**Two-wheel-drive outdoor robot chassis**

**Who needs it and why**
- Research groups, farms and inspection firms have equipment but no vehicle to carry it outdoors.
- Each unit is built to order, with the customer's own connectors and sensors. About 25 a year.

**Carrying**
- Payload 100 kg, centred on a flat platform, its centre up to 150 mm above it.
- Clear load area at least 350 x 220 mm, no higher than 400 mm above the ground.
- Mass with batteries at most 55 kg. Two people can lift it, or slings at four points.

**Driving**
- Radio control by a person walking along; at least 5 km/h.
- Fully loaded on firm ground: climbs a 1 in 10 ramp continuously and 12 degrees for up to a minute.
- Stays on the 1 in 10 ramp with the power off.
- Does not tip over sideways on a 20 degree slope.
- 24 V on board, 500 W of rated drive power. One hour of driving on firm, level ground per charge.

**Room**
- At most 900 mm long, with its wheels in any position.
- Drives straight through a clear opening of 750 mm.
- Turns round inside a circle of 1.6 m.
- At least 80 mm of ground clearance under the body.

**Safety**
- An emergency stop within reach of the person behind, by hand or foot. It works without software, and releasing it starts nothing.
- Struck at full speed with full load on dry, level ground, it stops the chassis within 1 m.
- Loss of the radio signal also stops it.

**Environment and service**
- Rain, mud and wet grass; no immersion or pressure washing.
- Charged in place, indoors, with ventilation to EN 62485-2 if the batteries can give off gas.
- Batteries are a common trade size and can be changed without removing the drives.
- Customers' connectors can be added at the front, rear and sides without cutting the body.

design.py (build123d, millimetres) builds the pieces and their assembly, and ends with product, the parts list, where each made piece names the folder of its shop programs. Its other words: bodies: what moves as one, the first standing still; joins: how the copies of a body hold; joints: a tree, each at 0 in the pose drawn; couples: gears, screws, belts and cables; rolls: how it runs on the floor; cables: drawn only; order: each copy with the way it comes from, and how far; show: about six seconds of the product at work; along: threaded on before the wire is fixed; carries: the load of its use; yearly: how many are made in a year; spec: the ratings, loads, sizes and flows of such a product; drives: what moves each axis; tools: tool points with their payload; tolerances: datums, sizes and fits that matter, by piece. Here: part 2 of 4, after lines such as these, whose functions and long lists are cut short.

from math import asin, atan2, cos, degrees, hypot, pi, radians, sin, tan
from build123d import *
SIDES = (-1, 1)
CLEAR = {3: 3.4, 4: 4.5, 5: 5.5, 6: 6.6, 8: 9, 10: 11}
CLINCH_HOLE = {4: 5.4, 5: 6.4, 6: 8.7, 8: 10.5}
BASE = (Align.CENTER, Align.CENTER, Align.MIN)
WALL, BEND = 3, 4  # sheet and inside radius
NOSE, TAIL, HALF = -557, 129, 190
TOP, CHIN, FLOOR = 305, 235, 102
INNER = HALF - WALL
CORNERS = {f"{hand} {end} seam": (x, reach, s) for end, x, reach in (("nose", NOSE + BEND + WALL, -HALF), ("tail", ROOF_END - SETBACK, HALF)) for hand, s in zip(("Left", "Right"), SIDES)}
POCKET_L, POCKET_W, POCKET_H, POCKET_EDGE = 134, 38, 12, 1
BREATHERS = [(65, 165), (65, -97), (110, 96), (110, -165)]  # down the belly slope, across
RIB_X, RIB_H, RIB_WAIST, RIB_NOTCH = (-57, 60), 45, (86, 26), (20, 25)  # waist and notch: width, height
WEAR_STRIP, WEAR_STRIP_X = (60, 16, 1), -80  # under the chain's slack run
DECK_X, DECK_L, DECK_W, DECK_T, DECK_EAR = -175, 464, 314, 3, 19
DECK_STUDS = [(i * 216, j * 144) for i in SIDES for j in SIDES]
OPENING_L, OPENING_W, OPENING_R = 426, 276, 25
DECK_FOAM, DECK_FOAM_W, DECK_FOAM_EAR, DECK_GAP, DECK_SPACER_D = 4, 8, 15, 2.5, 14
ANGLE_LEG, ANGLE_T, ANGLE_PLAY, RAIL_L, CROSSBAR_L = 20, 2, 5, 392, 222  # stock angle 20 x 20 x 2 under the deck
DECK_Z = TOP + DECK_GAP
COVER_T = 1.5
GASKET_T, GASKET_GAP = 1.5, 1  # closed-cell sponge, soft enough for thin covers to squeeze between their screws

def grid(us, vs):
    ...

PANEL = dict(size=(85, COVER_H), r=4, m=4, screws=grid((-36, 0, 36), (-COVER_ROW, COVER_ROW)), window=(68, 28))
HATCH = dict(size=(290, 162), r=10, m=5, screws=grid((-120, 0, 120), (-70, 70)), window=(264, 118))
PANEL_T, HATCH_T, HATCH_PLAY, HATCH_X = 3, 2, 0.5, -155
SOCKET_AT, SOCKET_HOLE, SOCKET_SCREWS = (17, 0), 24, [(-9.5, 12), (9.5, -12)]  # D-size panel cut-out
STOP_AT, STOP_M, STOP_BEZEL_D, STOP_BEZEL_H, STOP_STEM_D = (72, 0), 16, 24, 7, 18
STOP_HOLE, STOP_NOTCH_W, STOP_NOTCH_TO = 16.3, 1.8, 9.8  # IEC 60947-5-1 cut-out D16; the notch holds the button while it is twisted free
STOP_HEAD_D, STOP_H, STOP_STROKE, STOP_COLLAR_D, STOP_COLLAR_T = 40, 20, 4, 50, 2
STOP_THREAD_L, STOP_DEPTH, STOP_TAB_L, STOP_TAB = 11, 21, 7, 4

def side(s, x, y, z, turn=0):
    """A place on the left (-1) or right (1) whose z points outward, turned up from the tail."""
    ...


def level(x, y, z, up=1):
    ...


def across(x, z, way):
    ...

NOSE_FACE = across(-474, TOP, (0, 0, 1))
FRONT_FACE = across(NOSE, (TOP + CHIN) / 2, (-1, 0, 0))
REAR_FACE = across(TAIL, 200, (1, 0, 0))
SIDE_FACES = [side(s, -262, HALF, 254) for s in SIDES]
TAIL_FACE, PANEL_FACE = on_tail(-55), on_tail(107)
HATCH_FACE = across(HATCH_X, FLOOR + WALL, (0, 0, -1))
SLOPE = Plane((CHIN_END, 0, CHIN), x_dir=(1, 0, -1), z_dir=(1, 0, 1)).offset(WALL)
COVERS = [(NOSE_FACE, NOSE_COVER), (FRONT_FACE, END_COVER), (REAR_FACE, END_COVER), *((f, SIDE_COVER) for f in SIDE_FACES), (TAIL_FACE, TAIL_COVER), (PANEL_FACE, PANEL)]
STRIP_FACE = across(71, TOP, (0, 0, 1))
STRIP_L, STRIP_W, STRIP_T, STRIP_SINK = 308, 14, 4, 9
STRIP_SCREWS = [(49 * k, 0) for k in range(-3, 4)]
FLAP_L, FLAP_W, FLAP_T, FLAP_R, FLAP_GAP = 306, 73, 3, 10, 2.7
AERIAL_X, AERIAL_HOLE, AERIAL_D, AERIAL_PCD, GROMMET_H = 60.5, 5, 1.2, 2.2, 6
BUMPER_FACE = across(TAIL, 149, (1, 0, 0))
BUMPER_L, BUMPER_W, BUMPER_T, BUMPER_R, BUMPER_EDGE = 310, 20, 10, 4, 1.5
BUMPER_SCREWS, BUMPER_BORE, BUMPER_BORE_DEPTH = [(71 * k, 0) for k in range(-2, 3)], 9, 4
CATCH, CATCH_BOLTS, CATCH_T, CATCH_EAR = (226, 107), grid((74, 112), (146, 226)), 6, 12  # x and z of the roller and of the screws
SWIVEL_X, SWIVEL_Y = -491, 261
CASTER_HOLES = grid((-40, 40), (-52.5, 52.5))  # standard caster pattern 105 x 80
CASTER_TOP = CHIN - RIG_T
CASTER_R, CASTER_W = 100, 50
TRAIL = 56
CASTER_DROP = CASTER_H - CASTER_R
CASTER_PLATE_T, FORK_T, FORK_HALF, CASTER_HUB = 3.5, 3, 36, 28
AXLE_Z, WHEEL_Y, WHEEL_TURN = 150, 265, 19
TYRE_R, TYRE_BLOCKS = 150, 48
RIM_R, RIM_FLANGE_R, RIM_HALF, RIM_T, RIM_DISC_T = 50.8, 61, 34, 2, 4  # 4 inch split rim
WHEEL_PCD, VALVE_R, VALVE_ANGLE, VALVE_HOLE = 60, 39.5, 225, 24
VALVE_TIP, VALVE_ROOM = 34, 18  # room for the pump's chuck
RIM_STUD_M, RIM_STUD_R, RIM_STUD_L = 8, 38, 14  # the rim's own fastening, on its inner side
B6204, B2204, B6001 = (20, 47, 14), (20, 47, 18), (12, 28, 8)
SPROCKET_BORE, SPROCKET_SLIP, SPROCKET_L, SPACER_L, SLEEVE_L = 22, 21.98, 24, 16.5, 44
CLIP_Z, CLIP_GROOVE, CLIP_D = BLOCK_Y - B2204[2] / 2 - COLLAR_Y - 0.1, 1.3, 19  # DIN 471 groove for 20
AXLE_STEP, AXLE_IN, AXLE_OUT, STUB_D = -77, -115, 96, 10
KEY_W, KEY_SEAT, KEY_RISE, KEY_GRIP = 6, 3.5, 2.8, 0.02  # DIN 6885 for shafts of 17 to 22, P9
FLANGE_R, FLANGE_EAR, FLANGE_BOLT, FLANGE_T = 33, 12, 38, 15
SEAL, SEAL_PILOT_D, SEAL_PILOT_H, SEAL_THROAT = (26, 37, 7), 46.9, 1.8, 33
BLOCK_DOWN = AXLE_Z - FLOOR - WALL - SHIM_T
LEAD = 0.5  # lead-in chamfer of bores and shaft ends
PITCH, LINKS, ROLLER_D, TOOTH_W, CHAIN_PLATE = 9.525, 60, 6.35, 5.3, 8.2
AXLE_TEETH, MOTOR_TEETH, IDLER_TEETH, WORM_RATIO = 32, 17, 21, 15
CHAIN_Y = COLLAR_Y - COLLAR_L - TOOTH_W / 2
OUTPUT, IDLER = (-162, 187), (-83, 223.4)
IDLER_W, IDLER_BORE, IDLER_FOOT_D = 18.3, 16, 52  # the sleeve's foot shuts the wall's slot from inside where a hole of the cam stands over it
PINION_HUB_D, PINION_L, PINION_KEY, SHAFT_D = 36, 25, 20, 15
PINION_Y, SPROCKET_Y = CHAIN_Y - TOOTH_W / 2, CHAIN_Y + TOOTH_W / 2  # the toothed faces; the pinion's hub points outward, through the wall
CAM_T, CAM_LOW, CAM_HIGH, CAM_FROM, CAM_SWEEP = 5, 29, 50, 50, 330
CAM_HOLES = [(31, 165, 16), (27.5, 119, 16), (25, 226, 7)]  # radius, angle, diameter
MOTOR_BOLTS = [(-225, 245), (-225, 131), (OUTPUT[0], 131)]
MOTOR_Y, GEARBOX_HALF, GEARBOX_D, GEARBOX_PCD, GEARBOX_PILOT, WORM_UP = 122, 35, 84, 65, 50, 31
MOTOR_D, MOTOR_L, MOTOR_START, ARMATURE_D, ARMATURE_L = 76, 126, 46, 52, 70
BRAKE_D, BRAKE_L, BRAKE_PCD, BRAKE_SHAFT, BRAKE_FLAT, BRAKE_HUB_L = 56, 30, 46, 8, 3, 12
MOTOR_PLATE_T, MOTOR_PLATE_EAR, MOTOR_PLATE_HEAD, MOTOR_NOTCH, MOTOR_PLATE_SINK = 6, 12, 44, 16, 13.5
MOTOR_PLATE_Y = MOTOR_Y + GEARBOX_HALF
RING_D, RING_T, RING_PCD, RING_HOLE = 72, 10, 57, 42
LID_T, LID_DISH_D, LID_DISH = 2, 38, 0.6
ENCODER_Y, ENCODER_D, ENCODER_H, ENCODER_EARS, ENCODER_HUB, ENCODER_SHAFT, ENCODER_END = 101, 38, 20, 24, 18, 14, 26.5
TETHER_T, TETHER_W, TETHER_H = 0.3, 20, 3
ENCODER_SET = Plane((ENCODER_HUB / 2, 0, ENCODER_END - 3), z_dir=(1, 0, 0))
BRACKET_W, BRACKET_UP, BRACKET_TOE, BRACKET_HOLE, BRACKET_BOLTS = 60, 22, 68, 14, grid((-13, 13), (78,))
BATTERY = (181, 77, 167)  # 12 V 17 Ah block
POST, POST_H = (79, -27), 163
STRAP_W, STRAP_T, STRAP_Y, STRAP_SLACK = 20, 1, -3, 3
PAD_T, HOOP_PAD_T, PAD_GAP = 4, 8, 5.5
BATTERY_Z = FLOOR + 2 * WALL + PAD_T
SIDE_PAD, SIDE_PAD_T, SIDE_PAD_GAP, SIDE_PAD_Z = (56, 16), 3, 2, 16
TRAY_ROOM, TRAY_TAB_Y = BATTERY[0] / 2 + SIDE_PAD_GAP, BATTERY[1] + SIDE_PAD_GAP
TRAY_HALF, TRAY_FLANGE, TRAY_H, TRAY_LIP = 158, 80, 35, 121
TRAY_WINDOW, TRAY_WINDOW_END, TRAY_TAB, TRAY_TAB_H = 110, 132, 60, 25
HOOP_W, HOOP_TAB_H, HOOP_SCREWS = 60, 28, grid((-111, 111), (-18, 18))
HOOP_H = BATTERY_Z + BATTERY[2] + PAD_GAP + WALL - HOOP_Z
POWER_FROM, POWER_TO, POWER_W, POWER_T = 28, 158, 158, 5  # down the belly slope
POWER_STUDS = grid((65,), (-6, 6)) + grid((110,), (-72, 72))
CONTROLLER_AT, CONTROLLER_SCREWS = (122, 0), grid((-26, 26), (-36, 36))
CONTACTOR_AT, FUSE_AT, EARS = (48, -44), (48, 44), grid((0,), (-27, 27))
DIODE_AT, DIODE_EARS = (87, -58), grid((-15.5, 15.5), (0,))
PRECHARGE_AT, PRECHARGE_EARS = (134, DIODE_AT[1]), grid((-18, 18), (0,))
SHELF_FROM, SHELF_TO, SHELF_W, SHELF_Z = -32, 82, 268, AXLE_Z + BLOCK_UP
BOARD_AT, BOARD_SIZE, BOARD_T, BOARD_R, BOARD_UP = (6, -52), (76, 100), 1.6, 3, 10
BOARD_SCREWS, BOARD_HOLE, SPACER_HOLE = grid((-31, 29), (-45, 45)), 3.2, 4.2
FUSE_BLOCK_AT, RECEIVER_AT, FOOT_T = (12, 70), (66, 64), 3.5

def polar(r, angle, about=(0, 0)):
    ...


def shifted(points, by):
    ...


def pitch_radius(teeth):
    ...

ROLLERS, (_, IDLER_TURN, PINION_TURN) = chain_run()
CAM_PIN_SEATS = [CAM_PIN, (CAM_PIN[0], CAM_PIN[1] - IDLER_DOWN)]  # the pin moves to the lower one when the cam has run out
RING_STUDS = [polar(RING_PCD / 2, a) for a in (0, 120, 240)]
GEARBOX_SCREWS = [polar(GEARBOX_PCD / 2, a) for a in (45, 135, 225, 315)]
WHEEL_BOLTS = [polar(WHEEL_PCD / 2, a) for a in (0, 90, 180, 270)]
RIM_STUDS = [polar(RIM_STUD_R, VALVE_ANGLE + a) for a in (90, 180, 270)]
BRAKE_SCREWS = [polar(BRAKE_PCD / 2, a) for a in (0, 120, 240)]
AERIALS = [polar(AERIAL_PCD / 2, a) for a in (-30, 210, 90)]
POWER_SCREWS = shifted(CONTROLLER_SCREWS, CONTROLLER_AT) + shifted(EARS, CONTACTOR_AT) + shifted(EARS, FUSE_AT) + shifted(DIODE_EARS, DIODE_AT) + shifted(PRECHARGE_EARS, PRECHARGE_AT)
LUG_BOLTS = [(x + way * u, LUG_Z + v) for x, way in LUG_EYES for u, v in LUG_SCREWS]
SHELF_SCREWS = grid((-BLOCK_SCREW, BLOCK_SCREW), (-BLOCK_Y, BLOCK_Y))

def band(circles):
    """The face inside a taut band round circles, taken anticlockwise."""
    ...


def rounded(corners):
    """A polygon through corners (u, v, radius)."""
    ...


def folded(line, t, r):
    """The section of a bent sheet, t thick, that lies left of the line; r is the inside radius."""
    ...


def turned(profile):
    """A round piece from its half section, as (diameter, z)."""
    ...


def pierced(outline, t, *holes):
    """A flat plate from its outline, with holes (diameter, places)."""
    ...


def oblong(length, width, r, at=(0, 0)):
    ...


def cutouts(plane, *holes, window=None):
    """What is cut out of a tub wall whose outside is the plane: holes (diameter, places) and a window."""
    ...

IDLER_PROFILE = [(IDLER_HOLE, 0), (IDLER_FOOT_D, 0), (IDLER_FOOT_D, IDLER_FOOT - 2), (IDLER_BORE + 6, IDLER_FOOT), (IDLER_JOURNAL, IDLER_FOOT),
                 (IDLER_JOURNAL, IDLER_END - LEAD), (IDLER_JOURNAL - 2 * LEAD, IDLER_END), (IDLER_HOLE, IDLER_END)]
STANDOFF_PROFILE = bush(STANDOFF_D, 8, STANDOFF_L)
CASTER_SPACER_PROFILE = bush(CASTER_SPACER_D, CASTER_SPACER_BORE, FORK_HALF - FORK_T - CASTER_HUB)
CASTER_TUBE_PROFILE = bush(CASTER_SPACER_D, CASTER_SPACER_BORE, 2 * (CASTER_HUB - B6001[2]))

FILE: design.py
# ---------------------------------------------------------------- motor mount and chain tensioner

def motor_plate(s):
    """Origin on the gearbox output; the notch in its front edge clears the motor. Its outer face is countersunk, to clear the chain."""
    upper, lower, foot = shifted(MOTOR_BOLTS, (-OUTPUT[0], -OUTPUT[1]))
    outline = band([((0, 0), MOTOR_PLATE_HEAD), (upper, MOTOR_PLATE_EAR), (lower, MOTOR_PLATE_EAR), (foot, MOTOR_PLATE_EAR)])
    with BuildPart() as plate:
        add(pierced(outline, MOTOR_PLATE_T, (GEARBOX_PILOT + 0.3, [(0, 0)]), (CLEAR[8], [upper, lower, foot])))
        with Locations(*(Plane((u, v, MOTOR_PLATE_T * (s < 0)), z_dir=(0, 0, -s)) for u, v in GEARBOX_SCREWS)):
            CounterSinkHole(CLEAR[6] / 2, MOTOR_PLATE_SINK / 2, counter_sink_angle=90)
        extrude(oblong(MOTOR_D, 2 * MOTOR_NOTCH, 5, (-GEARBOX_D / 2 + 2 - MOTOR_D / 2, WORM_UP)), amount=MOTOR_PLATE_T, mode=Mode.SUBTRACT)
    return plate.part


def make_left_motor_plate():
    return motor_plate(-1)


def make_right_motor_plate():
    return motor_plate(1)


def make_motor_standoff():
    """Carries the gearmotor, and leads its heat to the wall."""
    return turned(STANDOFF_PROFILE)


def make_output_ring():
    """Sets the round cover off the wall, over the pinion's hub and the end of the output shaft."""
    with BuildSketch() as face:
        Circle(RING_D / 2)
    return pierced(face.sketch, RING_T, (RING_HOLE, [(0, 0)]), (CLEAR[5], RING_STUDS))


def round_cover_blank():
    with BuildSketch() as face:
        Circle(RING_D / 2)
    return pierced(face.sketch, LID_T, (CLEAR[5], RING_STUDS))


def make_round_cover():
    with BuildPart() as cover:
        add(round_cover_blank())
        with Locations((0, 0, LID_T)):
            Hole(LID_DISH_D / 2, LID_DISH)
    return cover.part


def make_snail_cam():
    """Bears on its pin; turning it pushes its own bolt, and the idler on that, down onto the chain."""
    steps = 12
    rim = [polar(CAM_LOW + (CAM_HIGH - CAM_LOW) * k / steps, CAM_FROM - CAM_SWEEP * k / steps) for k in range(steps + 1)]
    with BuildSketch() as face:
        with BuildLine():
            for k in range(0, steps, 2):
                ThreePointArc(*rim[k:k + 3])
            Line(rim[-1], rim[0])
        make_face()
        fillet(face.vertices().sort_by_distance((*rim[-1], 0))[0], 3)
        fillet(face.vertices().sort_by_distance((*rim[0], 0))[0], 10)
    return pierced(face.sketch, CAM_T, (8.4, [(0, 0)]), *((d, [polar(r, angle)]) for r, angle, d in CAM_HOLES))


def make_idler_sleeve():
    return turned(IDLER_PROFILE)


def make_caster_spacer():
    return turned(CASTER_SPACER_PROFILE)


def make_caster_tube():
    return turned(CASTER_TUBE_PROFILE)


# ---------------------------------------------------------------- brackets inside

def make_encoder_bracket():
    """Keeps the encoder from turning. Origin on the axle, on the face that the tether is screwed to; +y is outboard."""
    line = [(BRACKET_TOE - ENCODER_Y, -BLOCK_DOWN), (WALL, -BLOCK_DOWN), (WALL, BRACKET_UP)]
    with BuildPart() as bracket:
        extrude(Plane.YZ * folded(line, WALL, BEND), amount=BRACKET_W / 2, both=True)
        add(cutouts(Plane.XZ, (BRACKET_HOLE, [(0, 0)]), (3, grid((-ENCODER_EARS, ENCODER_EARS), (0,)))), mode=Mode.SUBTRACT)
        add(cutouts(level(0, -ENCODER_Y, WALL - BLOCK_DOWN), (CLINCH_HOLE[5], BRACKET_BOLTS)), mode=Mode.SUBTRACT)
    return bracket.part


def make_battery_hoop():
    """Holds the batteries down; its two tabs keep their tops off the motors."""
    line = [(-TRAY_LIP, 0), (-TRAY_ROOM, 0), (-TRAY_ROOM, HOOP_H - WALL), (TRAY_ROOM, HOOP_H - WALL), (TRAY_ROOM, 0), (TRAY_LIP, 0)]
    tabs = [(-TRAY_TAB_Y, HOOP_H - HOOP_TAB_H), (-TRAY_TAB_Y, HOOP_H - WALL), (TRAY_TAB_Y, HOOP_H - WALL), (TRAY_TAB_Y, HOOP_H - HOOP_TAB_H)]
    with BuildPart() as hoop:
        extrude(Plane.XZ * folded(line, WALL, BEND), amount=HOOP_W / 2, both=True)
        extrude(Plane.YZ * folded(tabs, WALL, BEND), amount=TRAY_TAB / 2, both=True)
        add(cutouts(Plane.XY.offset(WALL), (CLEAR[5], HOOP_SCREWS)), mode=Mode.SUBTRACT)
    return hoop.part


def make_battery_pad():
    nuts = [(v, u) for u, v in HATCH["screws"] if u == 0]
    return pierced(oblong(2 * (TRAY_ROOM - BEND), 2 * (TRAY_TAB_Y - BEND), 5), PAD_T, (12, nuts))


def make_hoop_pad():
    return pierced(oblong(2 * (TRAY_ROOM - BEND), HOOP_W, 5), HOOP_PAD_T)


def make_side_pad():
    """Takes up the size tolerance of the batteries in tray and hoop."""
    return pierced(oblong(*SIDE_PAD, 2), SIDE_PAD_T)


def make_power_plate():
    """Lies flat on the belly slope, which takes the controller's heat."""
    outline = oblong(POWER_TO - POWER_FROM, POWER_W, 6, ((POWER_TO + POWER_FROM) / 2, 0))
    return pierced(outline, POWER_T, (CLEAR[4], POWER_STUDS), (3, POWER_SCREWS))


def make_electronics_plate():
    outline = oblong(SHELF_TO - SHELF_FROM, SHELF_W, 5, ((SHELF_TO + SHELF_FROM) / 2, 0))
    return pierced(outline, WALL, (CLEAR[5], SHELF_SCREWS), (SPACER_HOLE, shifted(BOARD_SCREWS, BOARD_AT)), (3, shifted(EARS, FUSE_BLOCK_AT)))


def make_control_board():
    return pierced(oblong(*BOARD_SIZE, BOARD_R), BOARD_T, (BOARD_HOLE, BOARD_SCREWS))


# ---------------------------------------------------------------- bought: drive wheel

def about_axle(*runs, arc=360):
    """Revolves a closed section (r, z) about z; a run of two points is a line, of three an arc."""
    with BuildPart() as part:
        with BuildSketch(Plane.XZ):
            with BuildLine():
                for run in runs:
                    Line(*run) if len(run) == 2 else ThreePointArc(*run)
            make_face()
        revolve(axis=Axis.Z, revolution_arc=arc)
    return part.part


def both_halves(*runs):
    return [*runs, *([(r, -z) for r, z in run] for run in runs)]


def tyre_lining(inset):
    """Inside of the drive tyre, from the bead to the crown."""
    bead, heel, flank, crown = (RIM_R + inset, 27 - inset), (62, 27 - inset), (114, 43.5 - inset), (134.5 - inset, 25 - inset / 2)
    return [*both_halves([bead, heel], [heel, (88, 42 - inset), flank], [flank, (126.5 - inset, 36.5 - inset), crown]), [crown, (139 - inset, 0), (crown[0], -crown[1])]]


def make_drive_tyre():
    """4.00-4 with two rows of chevrons and two of shoulder blocks."""
    def crown(z):
        return TYRE_R - z * z / 210, z

    step, root = 360 / TYRE_BLOCKS, TYRE_R - 6
    flank = both_halves([(RIM_R, 27), (RIM_R, RIM_HALF)], [(RIM_R, RIM_HALF), (RIM_FLANGE_R, RIM_HALF)], [(RIM_FLANGE_R, RIM_HALF), (85, 47.5), (111, 49.3)],
                        [(111, 49.3), (113.5, 49.9), (116, 49)], [(116, 49), (130, 45.5), crown(38)])
    tread = both_halves([crown(38), crown(31), crown(24)], [crown(24), (root - 2, 24)], [(root - 2, 24), (root - 2, 20.5)], [(root - 2, 20.5), crown(20.5)],
                        [crown(20.5), crown(11), crown(1.5)], [crown(1.5), (root, 1.5)])
    with BuildPart() as grooves:
        with BuildSketch(Plane.XY.offset(22)):
            Polygon((152, -3), (152, 3), (140, 3), (117.5, 6), (117.5, 1.3), (133, 0.4), (133, -0.4), (117.5, -1.3), (117.5, -6), (140, -3), align=None)
        extrude(amount=30)
        with BuildSketch(Plane.XZ):
            Polygon((root - 1, 22), (155, 22), (155, 52), (118, 52), (118, 47.5), (136, 35.5), align=None)
        extrude(amount=8, both=True, mode=Mode.INTERSECT)
        with BuildSketch(Plane.YZ.offset(root + 1)):
            Polygon((1, 0.5), (-5, 11), (1, 21.5), (5.5, 21.5), (-0.5, 11), (5.5, 0.5), align=None)
        extrude(amount=8)
    row = [*grooves.solids(), *(groove.mirror(Plane.XY).rotate(Axis.Z, step / 2) for groove in grooves.solids())]
    with BuildPart() as tyre:
        add(about_axle(*flank, *tread, [(root, 1.5), (root, -1.5)], *tyre_lining(0)))
        add([groove.rotate(Axis.Z, (k + 0.25) * step) for k in range(TYRE_BLOCKS) for groove in row], mode=Mode.SUBTRACT)
    return tyre.part


def make_inner_tube():
    with BuildPart() as tube:
        add(about_axle(*tyre_lining(0.1), [(RIM_R + 0.1, 26.9), (RIM_R + 0.1, -26.9)]))
        add(about_axle(*tyre_lining(1.1), [(RIM_R + 1.1, 25.9), (RIM_R + 1.1, -25.9)]), mode=Mode.SUBTRACT)
        with BuildSketch(Plane(origin=(*polar(VALVE_R - 2, VALVE_ANGLE), 0), z_dir=(*polar(1, VALVE_ANGLE), 0))):
            Circle(3)
        extrude(amount=RIM_R - VALVE_R + 2.6)
        with Locations(polar(VALVE_R, VALVE_ANGLE)):
            add(turned([(0, -4), (7, -4), (7, VALVE_TIP - 10), (7.7, VALVE_TIP - 10), (7.7, VALVE_TIP), (0, VALVE_TIP)]))  # Schrader, 8V1
    return tube.part


def make_tube_cap():
    return turned([(7.7, -7), (10, -7), (10, 1), (8, 3), (0, 3), (0, 0), (7.7, 0)])


def make_rim_bowl():
    web = RIM_HALF - RIM_T
    with BuildPart() as bowl:
        add(turned([(40, web), (2 * (RIM_R - RIM_T), web), (2 * (RIM_R - RIM_T), -RIM_HALF - RIM_T), (2 * RIM_FLANGE_R, -RIM_HALF - RIM_T), (2 * RIM_FLANGE_R, -RIM_HALF),
                    (2 * RIM_R, -RIM_HALF), (2 * RIM_R, RIM_HALF), (40, RIM_HALF)]))
        with Locations(*WHEEL_BOLTS, *RIM_STUDS):
            Hole(4.25)
        with Locations((*polar(VALVE_R, VALVE_ANGLE), web)):
            Cylinder(VALVE_ROOM / 2, RIM_T, align=BASE, mode=Mode.SUBTRACT)
        with BuildSketch(Plane(origin=(*polar(VALVE_R, VALVE_ANGLE), 0), z_dir=(*polar(1, VALVE_ANGLE), 0))):
            Circle(4)
        extrude(amount=RIM_R - VALVE_R + 1, mode=Mode.SUBTRACT)
    return bowl.part


def make_rim_disc():
    """Three welded studs hold it to the bowl against the air, whether the wheel is on its hub or not."""
    with BuildPart() as disc:
        add(turned([(19, RIM_HALF), (2 * RIM_FLANGE_R, RIM_HALF), (2 * RIM_FLANGE_R, RIM_HALF + RIM_DISC_T - 1), (2 * RIM_FLANGE_R - 2, RIM_HALF + RIM_DISC_T), (19, RIM_HALF + RIM_DISC_T)]))
        with Locations(*WHEEL_BOLTS):
            Hole(4.25)
        with Locations(polar(VALVE_R, VALVE_ANGLE)):
            Hole(VALVE_HOLE / 2)
        with Locations(*((u, v, RIM_HALF - RIM_STUD_L) for u, v in RIM_STUDS)):
            Cylinder(RIM_STUD_M / 2, RIM_STUD_L, align=BASE)
    return disc.part


# ---------------------------------------------------------------- bought: caster, its plate's top at z = 0 and its wheel toward +x

def make_caster_plate():
    with BuildPart() as plate:
        extrude(oblong(105, 137, 12), amount=-CASTER_PLATE_T)
        add(turned([(0, -1), (80, -1), (80, -9), (30, -9), (30, -21.1), (62, -21.1), (62, -23), (54, -25), (44, -25), (40, -23.5), (22, -23.5), (20, -26), (12, -28), (0, -28)]))
        with Locations(*CASTER_HOLES):
            Hole(CLEAR[10] / 2)
    return plate.part


def make_caster_seal():
    return turned([(80, -CASTER_PLATE_T), (84, -CASTER_PLATE_T), (87, -7), (87, -12), (80, -12)])


def fork_walls(inset):
    """The fork's room less an inset: a U in plan that narrows toward the axle."""
    with BuildPart() as walls:
        for z, half in ((-17, 43), (-28, 43), (-108, FORK_HALF), (-CASTER_DROP - 25, FORK_HALF)):
            with BuildSketch(Plane.XY.offset(z)):
                with Locations((60, 0)):
                    SlotCenterToCenter(120, 2 * (half - inset))
        loft(ruled=True)
    return walls.part


def make_caster_fork():
    toe = -CASTER_DROP - 19
    cheek = rounded([(50, -17, 0), (-45, -17, 0), (-45, -22, 0), (-24, -38, 25), (TRAIL - 19, toe, 14), (TRAIL + 25, toe, 12)])
    with BuildPart() as fork:
        add(fork_walls(0))
        add(fork_walls(FORK_T), mode=Mode.SUBTRACT)
        with BuildSketch(Plane.XY.offset(-21)):
            Circle(42)
            Rectangle(36, 84, align=(Align.MIN, Align.CENTER))
        extrude(amount=4)
        for s in SIDES:  # pressed rib
            for x, y, z, wide, high in ((26, 42.4, -24, 11, 2.2), (TRAIL - 5, FORK_HALF - 0.8, -110, 4, 1)):
                with BuildSketch(Plane.XY.offset(z)):
                    with Locations((x, s * y)):
                        Ellipse(wide, high)
            loft()
        extrude(Plane.XZ * cheek, amount=50, both=True, mode=Mode.INTERSECT)
        add(turned([(0, -17), (84, -17), (79, -13), (79, -9.1), (0, -9.1)]))
        Hole(15.05, 22)
        with Locations(Plane.XZ * Pos(TRAIL, -CASTER_DROP)):
            Hole(6.15, 50)
    return fork.part


def make_caster_tyre():
    """200 x 50, ribbed, with its tube."""
    with BuildPart() as tyre:
        with BuildSketch(Plane.XZ):
            with Locations((CASTER_R - CASTER_W / 2, 0)):
                Circle(CASTER_W / 2)
                with Locations(*(polar(CASTER_W / 2, a) for a in (-50, -30, -10, 10, 30, 50))):
                    Circle(0.9, mode=Mode.SUBTRACT)
            Polygon((48, -17), (54, -17), (66, -22.5), (66, 22.5), (54, 17), (48, 17), align=None)
            with Locations((CASTER_R - CASTER_W / 2 - 1, 0)):
                Circle(CASTER_W / 2 - 4.5, mode=Mode.SUBTRACT)
        revolve(axis=Axis.Z)
    return tyre.part


def make_caster_rim():
    seat = CASTER_HUB - B6001[2]
    bore = B6001[1] - 0.08
    half = [(22, seat), (bore, seat), (bore, CASTER_HUB), (36, CASTER_HUB), (38, 2), (88, 2), (90, 18), (100, 21), (108, 21), (108, 17), (96, 17)]
    with BuildPart() as rim:
        add(turned(half + [(d, -z) for d, z in half[::-1]]))
        with PolarLocations(31.5, 8, start_angle=22.5):
            Box(28, 2, 24)
        add(make_caster_valve(), mode=Mode.SUBTRACT)
    return rim.part


VALVE_STEM = [(46, 0, 12), (29, 0, 18), (27, -20, 19)]


def make_caster_valve():
    with BuildPart() as valve:
        with BuildLine() as stem:
            FilletPolyline(*VALVE_STEM, radius=5)
        with BuildSketch(Plane(stem.line @ 0, z_dir=stem.line % 0)):
            Circle(2)
        sweep()
    return valve.part


def make_valve_cap():
    return turned([(0, 0), (8, 0), (8, 9), (6, 11), (0, 11)])


def make_nut_cap():
    with BuildPart() as cap:
        Cylinder(11.25, 10, align=BASE)
        with Locations((0, 0, 10)):
            Sphere(10.3, arc_size1=0, align=BASE)
        with BuildSketch():
            RegularPolygon(8, 6, major_radius=False)
        extrude(amount=8.5, mode=Mode.SUBTRACT)
        add(turned([(0, 0), (15.4, 0), (15.4, 11.6), (10.6, 12), (10.6, 15.5), (0, 15.5)]), mode=Mode.SUBTRACT)
    return cap.part


# ---------------------------------------------------------------- bought: gearmotor, chain and sprockets

WORM_AXIS = Plane((0, 0, WORM_UP), x_dir=(0, 0, 1), z_dir=(-1, 0, 0))
SHAFT_END = PINION_Y + PINION_L + 2 - MOTOR_Y
MOTOR_END = MOTOR_START + MOTOR_L


def make_gearbox_case():
    """Origin on the output axis; both sides have the pilot and the four M6 holes."""
    with BuildPart() as case:
        with Locations(Plane.XZ):
            Cylinder(GEARBOX_D / 2, 2 * GEARBOX_HALF)
            Cylinder(GEARBOX_PILOT / 2, 2 * GEARBOX_HALF + 4)
        with Locations(WORM_AXIS):
            add(turned([(0, -44), (36, -44), (42, -40), (42, 28), (54, 40), (MOTOR_D - 6, 40), (MOTOR_D - 6, MOTOR_START), (0, MOTOR_START)]))
            add(turned([(0, -38), (10.06, -38), (10.06, -26), (24, -26), (24, 30), (10.06, 30), (10.06, MOTOR_START), (0, MOTOR_START)]), mode=Mode.SUBTRACT)
        with Locations(Plane.XZ):
            Cylinder(26, 36, mode=Mode.SUBTRACT)
            Hole(9.03, 50)
        for s in SIDES:
            with Locations(*(side(s, u, GEARBOX_HALF, v) for u, v in GEARBOX_SCREWS)):
                Hole(3, 14)
    return case.part


def make_motor_stator():
    """Steel tube with two magnets, end shields, brush holders and the terminal block; along z from the gearbox."""
    with BuildPart() as stator:
        add(turned([(10.06, 0), (MOTOR_D, 0), (MOTOR_D, MOTOR_L - 4), (MOTOR_D - 8, MOTOR_L), (10.06, MOTOR_L), (10.06, MOTOR_L - 10),
                    (MOTOR_D - 7, MOTOR_L - 10), (MOTOR_D - 7, 16 + ARMATURE_L), (ARMATURE_D + 1.6, 16 + ARMATURE_L), (ARMATURE_D + 1.6, 16), (MOTOR_D - 7, 16), (MOTOR_D - 7, 7), (10.06, 7)]))
        with Locations((0, 0, MOTOR_L - 24)):
            with GridLocations(47.2, 0, 2, 1):
                Box(23, 8, 12)
            with Locations((MOTOR_D / 2, 0)):
                Box(12, 30, 18)
        with Locations(*((u, v, MOTOR_L) for u, v in BRAKE_SCREWS)):
            Hole(1.5, 8)
    return stator.part


def make_motor_rotor():
    """Worm, armature and commutator on one shaft, with a flat at its tail for the brake; z = 0 lies over the output axis."""
    stack = MOTOR_START + 16
    with BuildPart() as rotor:
        add(turned([(0, -37), (10, -37), (10, -25.9), (16, -25.9), (16, 29.9), (10, 29.9), (10, stack - 7), (40, stack - 7), (46, stack), (ARMATURE_D, stack), (ARMATURE_D, stack + ARMATURE_L),
                    (46, stack + ARMATURE_L), (40, stack + ARMATURE_L + 8), (24, stack + ARMATURE_L + 10), (24, MOTOR_END - 14), (10, MOTOR_END - 14), (10, MOTOR_END + 1), (0, MOTOR_END + 1)]))
        extrude(Plane.XY.offset(MOTOR_END + 1) * brake_shaft(BRAKE_SHAFT), amount=BRAKE_HUB_L)
    return rotor.part


def brake_shaft(d):
    with BuildSketch() as face:
        Circle(d / 2)
        with Locations((BRAKE_FLAT, 0)):
            Rectangle(d, d, align=(Align.MIN, Align.CENTER), mode=Mode.SUBTRACT)
    return face.sketch


def make_brake_body():
    """Base plate, armature, springs and coil, with the lever that frees the wheel for pushing; along z from the motor's tail."""
    with BuildPart() as body:
        add(turned([(15, 0), (BRAKE_D, 0), (BRAKE_D, BRAKE_L - 2), (BRAKE_D - 4, BRAKE_L), (15, BRAKE_L), (15, 7), (41, 7), (41, 3), (15, 3)]))
        with Locations((BRAKE_D / 2 - 1, 0, BRAKE_L - 10)):
            Box(24, 10, 3, align=(Align.MIN, Align.CENTER, Align.CENTER))
        with Locations(*BRAKE_SCREWS):
            Hole(CLEAR[3] / 2)
    return body.part


def make_brake_disc():
    """Friction disc on its hub, drawn released."""
    with BuildPart() as disc:
        add(turned([(0, 1), (14, 1), (14, 3.1), (40, 3.1), (40, 6.9), (14, 6.9), (14, 1 + BRAKE_HUB_L), (0, 1 + BRAKE_HUB_L)]))
        extrude(brake_shaft(BRAKE_SHAFT - 0.02), amount=BRAKE_L, mode=Mode.SUBTRACT)
    return disc.part


def make_worm_wheel():
    """Bronze wheel on the output shaft."""
    shoulder = PINION_Y - MOTOR_Y
    with BuildPart() as wheel:
        add(turned([(0, -GEARBOX_HALF), (18, -GEARBOX_HALF), (18, -17.9), (26, -17.9), (26, -9), (45.6, -9), (45.6, 9), (26, 9), (26, 17.9), (18, 17.9), (18, shoulder),
                    (SHAFT_D, shoulder), (SHAFT_D, SHAFT_END - LEAD), (SHAFT_D - 2 * LEAD, SHAFT_END), (0, SHAFT_END)]))
        with BuildSketch(Plane.YZ.offset(SHAFT_D / 2 - 3)):
            with Locations((0, shoulder + PINION_L / 2)):
                SlotOverall(PINION_KEY, 5 - KEY_GRIP, rotation=90)
        extrude(amount=5, mode=Mode.SUBTRACT)
    return wheel.part


def sprocket_teeth(teeth):
    """Tooth form with a roller seat on +x: each flank is an arc about the next seat."""
    r, step, seat = pitch_radius(teeth), 360 / teeth, ROLLER_D / 2 + 0.1
    with BuildSketch() as face:
        with BuildLine():
            for k in range(teeth):
                here, ahead, chord = polar(r, k * step), polar(r, (k + 1) * step), (k + 0.5) * step + 90
                ThreePointArc(polar(-seat, chord - step, here), polar(r - seat, k * step), polar(seat, chord, here))
                rise = [polar(seat - PITCH, chord + a, ahead) for a in (0, 15, 30)]
                fall = [polar(PITCH - seat, chord - a, here) for a in (30, 15, 0)]
                ThreePointArc(*rise)
                Line(rise[-1], fall[0])
                ThreePointArc(*fall)
        make_face()
    return face.sketch


def keyed_sprocket(teeth, hub_d, length, bore, key_w, key_top):
    """The toothed face is at z = 0, the hub below; an M6 set screw stands over the key."""
    with BuildPart() as sprocket:
        extrude(sprocket_teeth(teeth), amount=TOOTH_W, dir=(0, 0, -1))
        Cylinder(hub_d / 2, length, align=(Align.CENTER, Align.CENTER, Align.MAX))
        Hole(bore / 2)
        Box(key_top, key_w, length, align=(Align.MIN, Align.CENTER, Align.MAX), mode=Mode.SUBTRACT)
        with BuildSketch(Plane.YZ):
            with Locations((0, -length / 2 - 2)):
                Circle(3)
        extrude(amount=hub_d, mode=Mode.SUBTRACT)
    return sprocket.part


def make_axle_sprocket():
    return keyed_sprocket(AXLE_TEETH, 46, SPROCKET_L, SPROCKET_BORE, KEY_W, SPROCKET_BORE / 2 + KEY_RISE)


def make_motor_sprocket():
    return keyed_sprocket(MOTOR_TEETH, PINION_HUB_D, PINION_L, SHAFT_D, 5, SHAFT_D / 2 + 2.3)


def make_idler_sprocket():
    with BuildPart() as idler:
        extrude(sprocket_teeth(IDLER_TEETH), amount=TOOTH_W / 2, both=True)
        Cylinder(20, 12)
        Hole(11.55)
    return idler.part


def make_idler_ring():
    return turned([(IDLER_BORE, -IDLER_W / 2), (23, -IDLER_W / 2), (23, IDLER_W / 2), (IDLER_BORE, IDLER_W / 2)])


def make_chain():
    links = [((a[0] + b[0]) / 2, (a[1] + b[1]) / 2, degrees(atan2(b[1] - a[1], b[0] - a[0]))) for a, b in zip(ROLLERS, ROLLERS[1:] + ROLLERS[:1])]
    with BuildPart() as chain:
        for first, inside, outside, high in ((0, 2.9, 4.2, CHAIN_PLATE), (1, 4.2, 5.3, CHAIN_PLATE - 0.6)):
            with BuildSketch(Plane.XY.offset(inside), Plane.XY.offset(-outside)):
                with Locations(*(Pos(u, v) * Rot(0, 0, turn) for u, v, turn in links[first::2])):
                    SlotCenterToCenter(PITCH, high)
            extrude(amount=outside - inside)
        with Locations(*ROLLERS):
            add(turned([(0, -6.5), (3.3, -6.5), (3.3, -3), (ROLLER_D, -3), (ROLLER_D, 3), (3.3, 3), (3.3, 6.5), (0, 6.5)]))
    return chain.part


# ---------------------------------------------------------------- bought: electrics

def blocks_of(*boxes, holes=(), posts=()):
    """A housing of boxes (u, v, z, length, width, height), with screw holes and terminal posts (u, v, z, diameter, height)."""
    with BuildPart() as unit:
        for u, v, z, *size in boxes:
            with Locations((u, v, z)):
                Box(*size, align=BASE)
        for u, v, z, d, height in posts:
            with Locations((u, v, z)):
                Cylinder(d / 2, height, align=BASE)
        if holes:
            with Locations(*holes):
                Hole(CLEAR[3] / 2)
    return unit.part


def make_battery():
    length, width, height = BATTERY
    with BuildPart() as battery:
        extrude(oblong(length, width, 4), amount=height)
        with Locations(*((s * POST[0], POST[1], POST_H - 8) for s in SIDES)):
            Box(26, 26, 20, align=BASE, mode=Mode.SUBTRACT)
            Cylinder(6, 8, align=BASE)
        with Locations((0, 12, height)):
            Box(length - 30, 30, 1, mode=Mode.SUBTRACT)
    return battery.part


def make_battery_strap():
    """A loop of webbing round the battery, to lift it by."""
    length, _, height = BATTERY
    high = height + STRAP_SLACK
    with BuildPart() as strap:
        with BuildSketch(Plane.XZ.offset(-STRAP_Y)):
            with Locations((0, high / 2)):
                RectangleRounded(length + 2 * STRAP_T, high + 2 * STRAP_T, STRAP_T)
                Rectangle(length, high, mode=Mode.SUBTRACT)
        extrude(amount=STRAP_W / 2, both=True)
    return strap.part


CONTROLLER_POSTS = {name: (-24, 11 * k - 27.5, 24) for k, name in enumerate(("left A", "left B", "plus", "minus", "right A", "right B"))}


def make_motor_controller():
    fins = [(3, s * v, 3, 36, 1.5, 17) for s in SIDES for v in (26, 30.5, 35, 39.5)]
    capacitors = [(u, v, 9, 12.5, 16) for u, v in grid((-4, 11), (-14, 0, 14))]
    return blocks_of((0, 0, 0, 64, 82, FOOT_T), (0, 0, 3, 60, 46, 6), (-24, 0, 3, 12, 64, 20), (26, 0, 9, 7, 20, 9), *fins, holes=CONTROLLER_SCREWS,
                     posts=capacitors + [(u, v, z - 1, 7, 1) for u, v, z in CONTROLLER_POSTS.values()])


def make_contactor():
    return blocks_of((0, 0, 0, 14, 62, FOOT_T), (0, 0, 0, 36, 42, 38), *((13, v, 38, 0.8, 6.3, 8) for v in (-7, 7)), holes=EARS, posts=[(-6, v, 38, 6, 10) for v in (-12, 12)])


def make_bypass_diode():
    return blocks_of((0, 0, 0, 38, 14, FOOT_T), (0, 0, 0, 24, 25, 10), holes=DIODE_EARS, posts=[(0, v, 10, 7, 2) for v in (-6.5, 6.5)])


def make_main_fuse():
    return blocks_of((0, 0, 0, 14, 62, FOOT_T), (0, 0, 0, 22, 44, 16), (0, 0, 16, 12, 16, 6), holes=EARS, posts=[(0, v, 16, 5, 10) for v in (-15, 15)])


def make_precharge_fuse():
    """Guards the thin lead to the control board against the current that the closed contactor feeds back into it."""
    return blocks_of((0, 0, 0, 44, 14, FOOT_T), (0, 0, 0, 16, 28, 14), (4, 0, 14, 5, 19, 12), holes=PRECHARGE_EARS, posts=[(-4, v, 14, 4, 6) for v in (-8, 8)])


def make_fuse_block():
    return blocks_of((0, 0, 0, 14, 62, FOOT_T), (0, 0, 0, 44, 40, 14), *((0, v, 14, 19, 5, 12) for v in (-10, 10)), holes=EARS,
                     posts=[(-17, 0, 14, 5, 6), *((17, v, 14, 4, 6) for v in (-10, 10))])


def make_receiver():
    return blocks_of((0, 0, 0, 26, 44, 13), (0, -16, 13, 20, 8, 3))


def make_encoder_housing():
    """Rides on its own two bearings on the hollow shaft."""
    bore = ENCODER_SHAFT + 0.06
    with BuildPart() as housing:
        add(turned([(bore, TETHER_H), (ENCODER_D, TETHER_H), (ENCODER_D, ENCODER_H), (bore, ENCODER_H), (bore, 15), (30, 15), (30, 8), (bore, 8)]))
        with Locations((0, ENCODER_D / 2 - 1, 7)):
            Box(18, 5, ENCODER_H - 7, align=BASE)
    return housing.part

def make_encoder_tether():
    """Spring plate that holds the housing against turning and gives way to the axle's offset and run-out."""
    knee, toe = ENCODER_D / 2 + 0.5, ENCODER_EARS + 4
    line = [(-toe, 0), (-knee, 0), (-knee, TETHER_H - TETHER_T), (knee, TETHER_H - TETHER_T), (knee, 0), (toe, 0)]
    with BuildPart() as tether:
        extrude(Plane.XZ * folded(line, TETHER_T, TETHER_T), amount=TETHER_W / 2, both=True)
        Hole(ENCODER_SHAFT / 2 + 1)
        with Locations(*grid((-ENCODER_EARS, ENCODER_EARS), (0,))):
            Hole(CLEAR[3] / 2)
    return tether.part


def make_encoder_disc():
    """Code disc on the hollow shaft, whose collar has an M3 set screw."""
    bore, collar = STUB_D + 0.03, ENCODER_H + 0.5
    with BuildPart() as disc:
        add(turned([(bore, TETHER_H), (ENCODER_SHAFT, TETHER_H), (ENCODER_SHAFT, 11), (28, 11), (28, 12), (ENCODER_SHAFT, 12), (ENCODER_SHAFT, collar),
                    (ENCODER_HUB, collar), (ENCODER_HUB, ENCODER_END), (bore, ENCODER_END)]))
        with Locations(ENCODER_SET):
            Hole(1.5, 5)
    return disc.part


def make_main_switch():
    """Toggle switch; z = 0 is the back of the panel."""
    return blocks_of((0, 0, -18, 28, 15, 18), *((u, 0, -26, 0.8, 6.3, 8) for u in (-8, 8)), posts=[(0, 0, 0, 12, 11), (0, 0, 11, 5, 13)])


def make_switch_nut():
    with BuildPart() as nut:
        with BuildSketch():
            RegularPolygon(9, 6, major_radius=False)
        extrude(amount=3)
        add(turned([(0, 3), (17, 3), (17, 6), (15, 8), (0, 8)]))
        Hole(6)
    return nut.part


def make_stop_button():
    """Sealed yellow collar, threaded neck with its key, and contact block with two flat tabs; z = 0 is the front of the cover."""
    block, floor = STOP_M - 2, STOP_BEZEL_H - STOP_STROKE - 1
    with BuildPart() as button:
        add(turned([(0, -STOP_DEPTH), (block, -STOP_DEPTH), (block, -STOP_THREAD_L - 1), (STOP_M, -STOP_THREAD_L), (STOP_M, 0), (STOP_COLLAR_D, 0),
                    (STOP_COLLAR_D, STOP_COLLAR_T), (STOP_BEZEL_D, STOP_BEZEL_H), (STOP_STEM_D, STOP_BEZEL_H), (STOP_STEM_D, floor), (0, floor)]))
        Box(STOP_NOTCH_TO - 0.4, STOP_NOTCH_W - 0.4, COVER_T - 0.2, align=(Align.MIN, Align.CENTER, Align.MAX))
        with Locations(*((s * STOP_TAB, 0, -STOP_DEPTH - STOP_TAB_L) for s in SIDES)):
            Box(0.5, 2.8, STOP_TAB_L, align=BASE)
    return button.part


def make_stop_mushroom():
    """Drawn released; struck, it latches down until it is twisted."""
    stem, rim, foot, under, edge = STOP_STEM_D / 2, STOP_HEAD_D / 2, STOP_BEZEL_H - 1, STOP_BEZEL_H + STOP_STROKE, STOP_H - 4
    flank = [(0, foot), (stem, foot), (stem, under), (rim, under), (rim, edge)]
    return about_axle(*zip(flank, flank[1:]), [(rim, edge), (rim - 1, edge + 2), (rim - 3, edge + 3)],
                      [(rim - 3, edge + 3), (stem, STOP_H - 0.3), (0, STOP_H)], [(0, STOP_H), (0, foot)])


def make_stop_nut():
    with BuildPart() as nut:
        with BuildSketch():
            RegularPolygon(9.5, 6, major_radius=False)
        extrude(amount=4)
        Hole(STOP_M / 2)
    return nut.part


def make_charging_socket():
    with BuildPart() as socket:
        extrude(oblong(26, 31, 3.5), amount=2)
        add(turned([(0, -22), (23.6, -22), (23.6, 4), (0, 4)]))
        add(turned([(11, -12), (19, -12), (19, 4), (11, 4)]), mode=Mode.SUBTRACT)
        with Locations((0, 0, 4)):
            Hole(2.5, 10)
        with Locations(*((u, 0, -29) for u in (-6, 6))):
            Box(0.8, 4.8, 7, align=BASE)
        with Locations(*((u, v, 2) for u, v in SOCKET_SCREWS)):
            Hole(1.6)
    return socket.part


def make_lamp():
    with BuildPart() as lamp:
        add(turned([(0, 0), (5.8, 0), (5.8, 1), (5, 1), (5, 6.1), (0, 6.1)]))
        with Locations((0, 0, 6.1)):
            Sphere(2.5)
        with Locations(*((u, 0, -4) for u in (-1.25, 1.25))):
            Box(0.5, 0.5, 4, align=BASE)
    return lamp.part


def make_cable_tie():
    """Adhesive mount with its tie drawn round a flat bundle."""
    with BuildPart() as tie:
        Box(25, 25, 3, align=BASE)
        Box(4.8, 25, 11.5, align=BASE)
        with Locations((0, 0, 3)):
            Box(4.8, 22.5, 7, align=BASE, mode=Mode.SUBTRACT)
    return tie.part


def make_aerial_grommet():
    """Stands above the water in the gutter, and grips each aerial in a bore of its own."""
    neck = AERIAL_HOLE + 0.7
    with BuildPart() as grommet:
        add(turned([(0, -WALL - 1.5), (6, -WALL - 1.5), (7.5, -WALL), (neck, -WALL), (neck, 0), (6.5, 0), (6.5, 1), (AERIAL_HOLE, GROMMET_H), (0, GROMMET_H)]))
        with Locations(*AERIALS):
            Hole((AERIAL_D - 0.1) / 2)
    return grommet.part


# ---------------------------------------------------------------- bought: standard parts

ACROSS_FLATS = {4: 7, 5: 8, 6: 10, 8: 13, 10: 16, 12: 18}


def shank(m, length):
    tip = min(0.6, 0.12 * m)
    return [(0, -length), (m - 2 * tip, -length), (m, tip - length)]


def socketed(profile, key, top, depth):
    with BuildPart() as screw:
        add(turned(profile))
        with BuildSketch(Plane.XY.offset(top)):
            RegularPolygon(key / 2, 6, major_radius=False)
        extrude(amount=-depth, mode=Mode.SUBTRACT)
    return screw.part


def button_screw(m, length):
    head, key = {3: (5.7, 2), 4: (7.6, 2.5), 5: (9.5, 3), 6: (10.5, 4), 8: (14, 5)}[m]
    high = 0.55 * m
    dome = [(head, 0.15 * high), (0.91 * head, 0.4 * high), (0.7 * head, 0.76 * high), (1.25 * key, high)]
    return socketed([*shank(m, length), (m, 0), (head, 0), *dome, (0, high)], key, high, 0.6 * high)


def cap_screw(m, length):
    head, key = {3: (5.5, 2.5), 4: (7, 3), 5: (8.5, 4), 8: (13, 6)}[m]
    return socketed([*shank(m, length), (m, 0), (head, 0), (head, 0.9 * m), (0.9 * head, m), (0, m)], key, m, 0.55 * m)


def countersunk_screw(m, length):
    return socketed([*shank(m, length), (m, -0.62 * m), (2.24 * m, 0), (0, 0)], 0.625 * m, 0, 0.44 * m)


def set_screw(m, length):
    return socketed([*shank(m, length), (m, 0), (0, 0)], m / 2, 0, 0.52 * m)


def hexagon(m, high):
    flats = ACROSS_FLATS[m]
    with BuildPart() as head:
        with BuildSketch():
            RegularPolygon(flats / 2, 6, major_radius=False)
        extrude(amount=high)
        add(turned([(0, 0), (flats - 0.1, 0), (1.2 * flats, 0.08 * flats), (1.2 * flats, high - 0.08 * flats), (flats - 0.1, high), (0, high)]), mode=Mode.INTERSECT)
    return head.part


def hex_bolt(m, length):
    with BuildPart() as bolt:
        add(hexagon(m, {5: 3.5, 8: 5.3, 10: 6.4, 12: 7.5}[m]))
        add(turned([*shank(m, length), (m, 0), (0, 0)]))
    return bolt.part


def lock_nut(m):
    body, high = {4: (3.2, 5), 5: (4.7, 6.2), 8: (6.8, 9.2), 10: (8.4, 11.4), 12: (10.8, 14.4)}[m]
    with BuildPart() as nut:
        add(hexagon(m, body))
        add(turned([(0, body), (0.94 * ACROSS_FLATS[m], body), (0.8 * ACROSS_FLATS[m], high), (0, high)]))
        Hole(m / 2)
    return nut.part


WASHERS = {8: (8.4, 16, 1.6), 10: (10.5, 20, 2)}


def ring(bore, outside, width):
    return turned([(bore, 0), (outside, 0), (outside, width), (bore, width)])


def clinch_nut(m):
    body, high = {4: (7.9, 2), 5: (8.7, 2), 6: (11, 4), 8: (12.7, 5.5)}[m]
    return turned([(m, -0.9), (CLINCH_HOLE[m], -0.9), (CLINCH_HOLE[m], 0), (body, 0), (body, high), (m, high)])


def make_cam_pin_nut():
    """Closed at its inner end, so that the seat which isn't in use lets no water in."""
    return turned([(5, -0.9), (CLINCH_HOLE[5], -0.9), (CLINCH_HOLE[5], 0), (8, 0), (8, 8.5), (0, 8.5), (0, 7.5), (5, 7.5)])


def clinch_stud(m, length):
    return turned([(0, 0), (m, 0), (m, length - 0.6), (m - 1.2, length), (0, length)])


def inner_ring(bore, outside, width):
    return ring(bore, bore + 0.32 * (outside - bore), width)


def outer_ring(bore, outside, width):
    """With its balls and seals."""
    gap, land = bore + 0.32 * (outside - bore) + 0.6, outside - 0.3 * (outside - bore)
    return turned([(gap, 0.3), (land, 0.3), (land, 0), (outside, 0), (outside, width), (land, width), (land, width - 0.3), (gap, width - 0.3)])


def parallel_key(width, length):
    """Its seat on the plane x = 0, its length along z."""
    with BuildPart() as key:
        with BuildSketch(Plane.YZ):
            SlotOverall(length, width, rotation=90)
        extrude(amount=width)
    return key.part


def make_circlip():
    with BuildPart() as clip:
        with BuildSketch():
            with Locations((-0.5, 0)):
                Circle(11.7)
            with Locations((11.3, -3), (11.3, 3)):
                Circle(2.2)
                Circle(1, mode=Mode.SUBTRACT)
            Circle(CLIP_D / 2, mode=Mode.SUBTRACT)
            Rectangle(15, 1.8, align=(Align.MIN, Align.CENTER), mode=Mode.SUBTRACT)
        extrude(amount=1.2)
    return clip.part


def make_lip_seal():
    shaft, outside, width = SEAL
    return turned([(shaft + 0.1, width), (shaft + 0.1, 3), (shaft - 0.3, 2), (shaft + 3, 1), (shaft + 4, 5), (outside - 3, 5), (outside - 3, 0), (outside, 0), (outside, width)])


# ---------------------------------------------------------------- where each copy stands; in pairs, the left one first

def spots(plane, points=((0, 0),), up=0, flip=False, turn=0):
    """Places on a plane, so far above it; flipped, their z points the other way."""
    return [plane.location * Pos(u, v, up) * Rot(180 * flip, 0, turn) for u, v in points]


def pair(x, y, z, turn=0, points=((0, 0),), flip=False):
    """Mirrored places on both sides, their z outward; the points are offsets in x and z before the turn."""
    return [at for s in SIDES for at in spots(side(s, x, y, z, turn), [(u, -s * v) for u, v in points], flip=flip)]


def flat_pair(x, y, z, t):
    """Places for a flat piece, t thick, that stands the same way round on both sides, from y outward."""
    return [side(-1, x, y, z).location, side(-1, x, -y - t, z).location]


def on_axle(y, points=((0, 0),), flip=False):
    return pair(0, y, AXLE_Z, WHEEL_TURN, points, flip)


def on_wheel(points=((0, 0),), up=0):
    return [at for s in SIDES for at in spots(side(s, 0, WHEEL_Y, AXLE_Z, WHEEL_TURN), points, up)]


def on_caster(*locals_):
    return [Location((SWIVEL_X, s * SWIVEL_Y, CASTER_TOP), (0, 0, 180)) * local for s in SIDES for local in locals_ or [Location()]]


def on_caster_axle(*locals_):
    """z along the axle bolt, toward its head."""
    return on_caster(*(Plane((TRAIL, 0, -CASTER_DROP), x_dir=(-1, 0, 0), z_dir=(0, 1, 0)).location * local for local in locals_ or [Location()]))


def facing_battery(angle, reach, z):
    return Plane((*polar(reach, angle, (HATCH_X, 0)), z), x_dir=(*polar(1, angle + 90), 0), z_dir=(*polar(-1, angle), 0)).location


def screws_of(m, covers, up, flip=False):
    return [at for plane, cover in covers if cover["m"] == m for at in spots(plane, cover["screws"], up, flip)]


COVER_TOP, PANEL_TOP = GASKET_GAP + COVER_T, GASKET_GAP + PANEL_T
BLANKS = COVERS[:-1]
DECK, TRAY = level(DECK_X, 0, TOP), level(HATCH_X, 0, FLOOR + WALL)
POWER, SHELF = SLOPE.offset(POWER_T), Plane.XY.offset(SHELF_Z + WALL)
BOARD = level(*BOARD_AT, SHELF_Z + BOARD_UP)
CASTER_BOLTS = [(SWIVEL_X + u, s * SWIVEL_Y + v) for s in SIDES for u, v in CASTER_HOLES]
RIG_BOLTS = shifted(CASTER_HOLES, (SWIVEL_X, 0))
GEARBOXES = [Pos(OUTPUT[0], s * MOTOR_Y, OUTPUT[1]) for s in SIDES]
BRAKES = [at * WORM_AXIS.offset(MOTOR_END).location for at in GEARBOXES]
PINIONS = pair(OUTPUT[0], PINION_Y, OUTPUT[1], PINION_TURN, flip=True)
MOTOR_PLATES = flat_pair(OUTPUT[0], MOTOR_PLATE_Y, OUTPUT[1], MOTOR_PLATE_T)
BATTERIES = [Location((HATCH_X, s * BATTERY[1] / 2, BATTERY_Z), (0, 0, 90 + 90 * s)) for s in SIDES]
ENCODERS = [Location((0, s * ENCODER_Y, AXLE_Z), (0, 0, 90 - 90 * s)) for s in SIDES]
ENCODER_FACE = Plane.XZ.location
SEAL_Y = HALF + FLANGE_T
WASHER_8, WASHER_10 = WASHERS[8][2], WASHERS[10][2]
IDLER_IN = CHAIN_Y - IDLER_W / 2
CASTER_SEAT = CASTER_HUB - B6001[2]

PLACES = {
    "Tub shell": [Location()],
    "Tub belly": [Location()],
    **{name: [Location()] for name in CORNERS},
    "Chain pocket": [Location((0, s * (HALF - POCKET_W / 2), FLOOR), (0, 0, 90 - 90 * s)) for s in SIDES],
    "Cross rib": [across(x - WALL / 2, FLOOR + WALL, (1, 0, 0)).location for x in RIB_X],
    "Wear strip": [Pos(WEAR_STRIP_X, s * CHAIN_Y, FLOOR + WALL) for s in SIDES],
    "Vent membrane": spots(SLOPE, BREATHERS),
    "Battery tray": spots(TRAY),
    "Shell nut M4": screws_of(4, COVERS, -WALL, True) + spots(STRIP_FACE, STRIP_SCREWS, -WALL, True) + spots(BUMPER_FACE, BUMPER_SCREWS, -WALL, True),
    "Shell nut M5": screws_of(5, COVERS, -WALL, True),
    "Cam pin nut": pair(0, INNER, 0, points=CAM_PIN_SEATS, flip=True),
    "Shell nut M6": pair(0, INNER, 0, points=LUG_BOLTS + CATCH_BOLTS, flip=True),
    "Tray nut": spots(HATCH_FACE, HATCH["screws"], -WALL, True) + spots(TRAY, HOOP_SCREWS, TRAY_H - WALL, True),
    "Deck stud": spots(DECK, DECK_STUDS, -WALL),
    "Ring stud": pair(OUTPUT[0], INNER, OUTPUT[1], points=RING_STUDS),
    "Deck gasket": spots(DECK, up=(DECK_GAP - DECK_FOAM) / 2),
    "Deck spacer": spots(DECK, DECK_STUDS),
    "Deck": spots(DECK, up=DECK_GAP),
    "Deck rail": [Plane((DECK_X, s * (OPENING_W / 2 - ANGLE_PLAY), DECK_Z), x_dir=(0, -s, 0), z_dir=(s, 0, 0)).location for s in SIDES],
    "Deck crossbar": [Plane((DECK_X + s * (OPENING_L / 2 - ANGLE_PLAY), 0, DECK_Z), x_dir=(-s, 0, 0), z_dir=(0, -s, 0)).location for s in SIDES],
    "Deck knob": spots(DECK, DECK_STUDS, DECK_GAP + DECK_T, turn=20),
    "Nose gasket": spots(NOSE_FACE),
    "Nose cover": spots(NOSE_FACE, up=GASKET_GAP),
    "End gasket": spots(FRONT_FACE) + spots(REAR_FACE),
    "End cover": spots(FRONT_FACE, up=GASKET_GAP),
    "Stop cover": spots(REAR_FACE, up=GASKET_GAP),
    "Side gasket": [face.location for face in SIDE_FACES],
    "Side cover": [face.offset(GASKET_GAP).location for face in SIDE_FACES],
    "Tail gasket": spots(TAIL_FACE),
    "Tail cover": spots(TAIL_FACE, up=GASKET_GAP),
    "Panel gasket": spots(PANEL_FACE),
    "Connector panel": spots(PANEL_FACE, up=GASKET_GAP),
    "Hatch gasket": spots(HATCH_FACE),
    "Floor hatch": spots(HATCH_FACE, up=GASKET_GAP),
    "Cover screw M4, thread lock": screws_of(4, BLANKS, COVER_TOP),
    "Cover screw M5, thread lock": screws_of(5, BLANKS, COVER_TOP) + spots(HATCH_FACE, HATCH["screws"], GASKET_GAP + HATCH_T),
    "Panel screw, thread lock": spots(PANEL_FACE, PANEL["screws"], PANEL_TOP),
    "Rain flap": spots(STRIP_FACE),
    "Flap strip": spots(STRIP_FACE, up=FLAP_GAP),
    "Strip screw, thread lock": spots(STRIP_FACE, STRIP_SCREWS, FLAP_GAP + STRIP_T),
    "Bumper": spots(BUMPER_FACE),
    "Bumper screw, thread lock": spots(BUMPER_FACE, BUMPER_SCREWS, BUMPER_T - BUMPER_BORE_DEPTH),
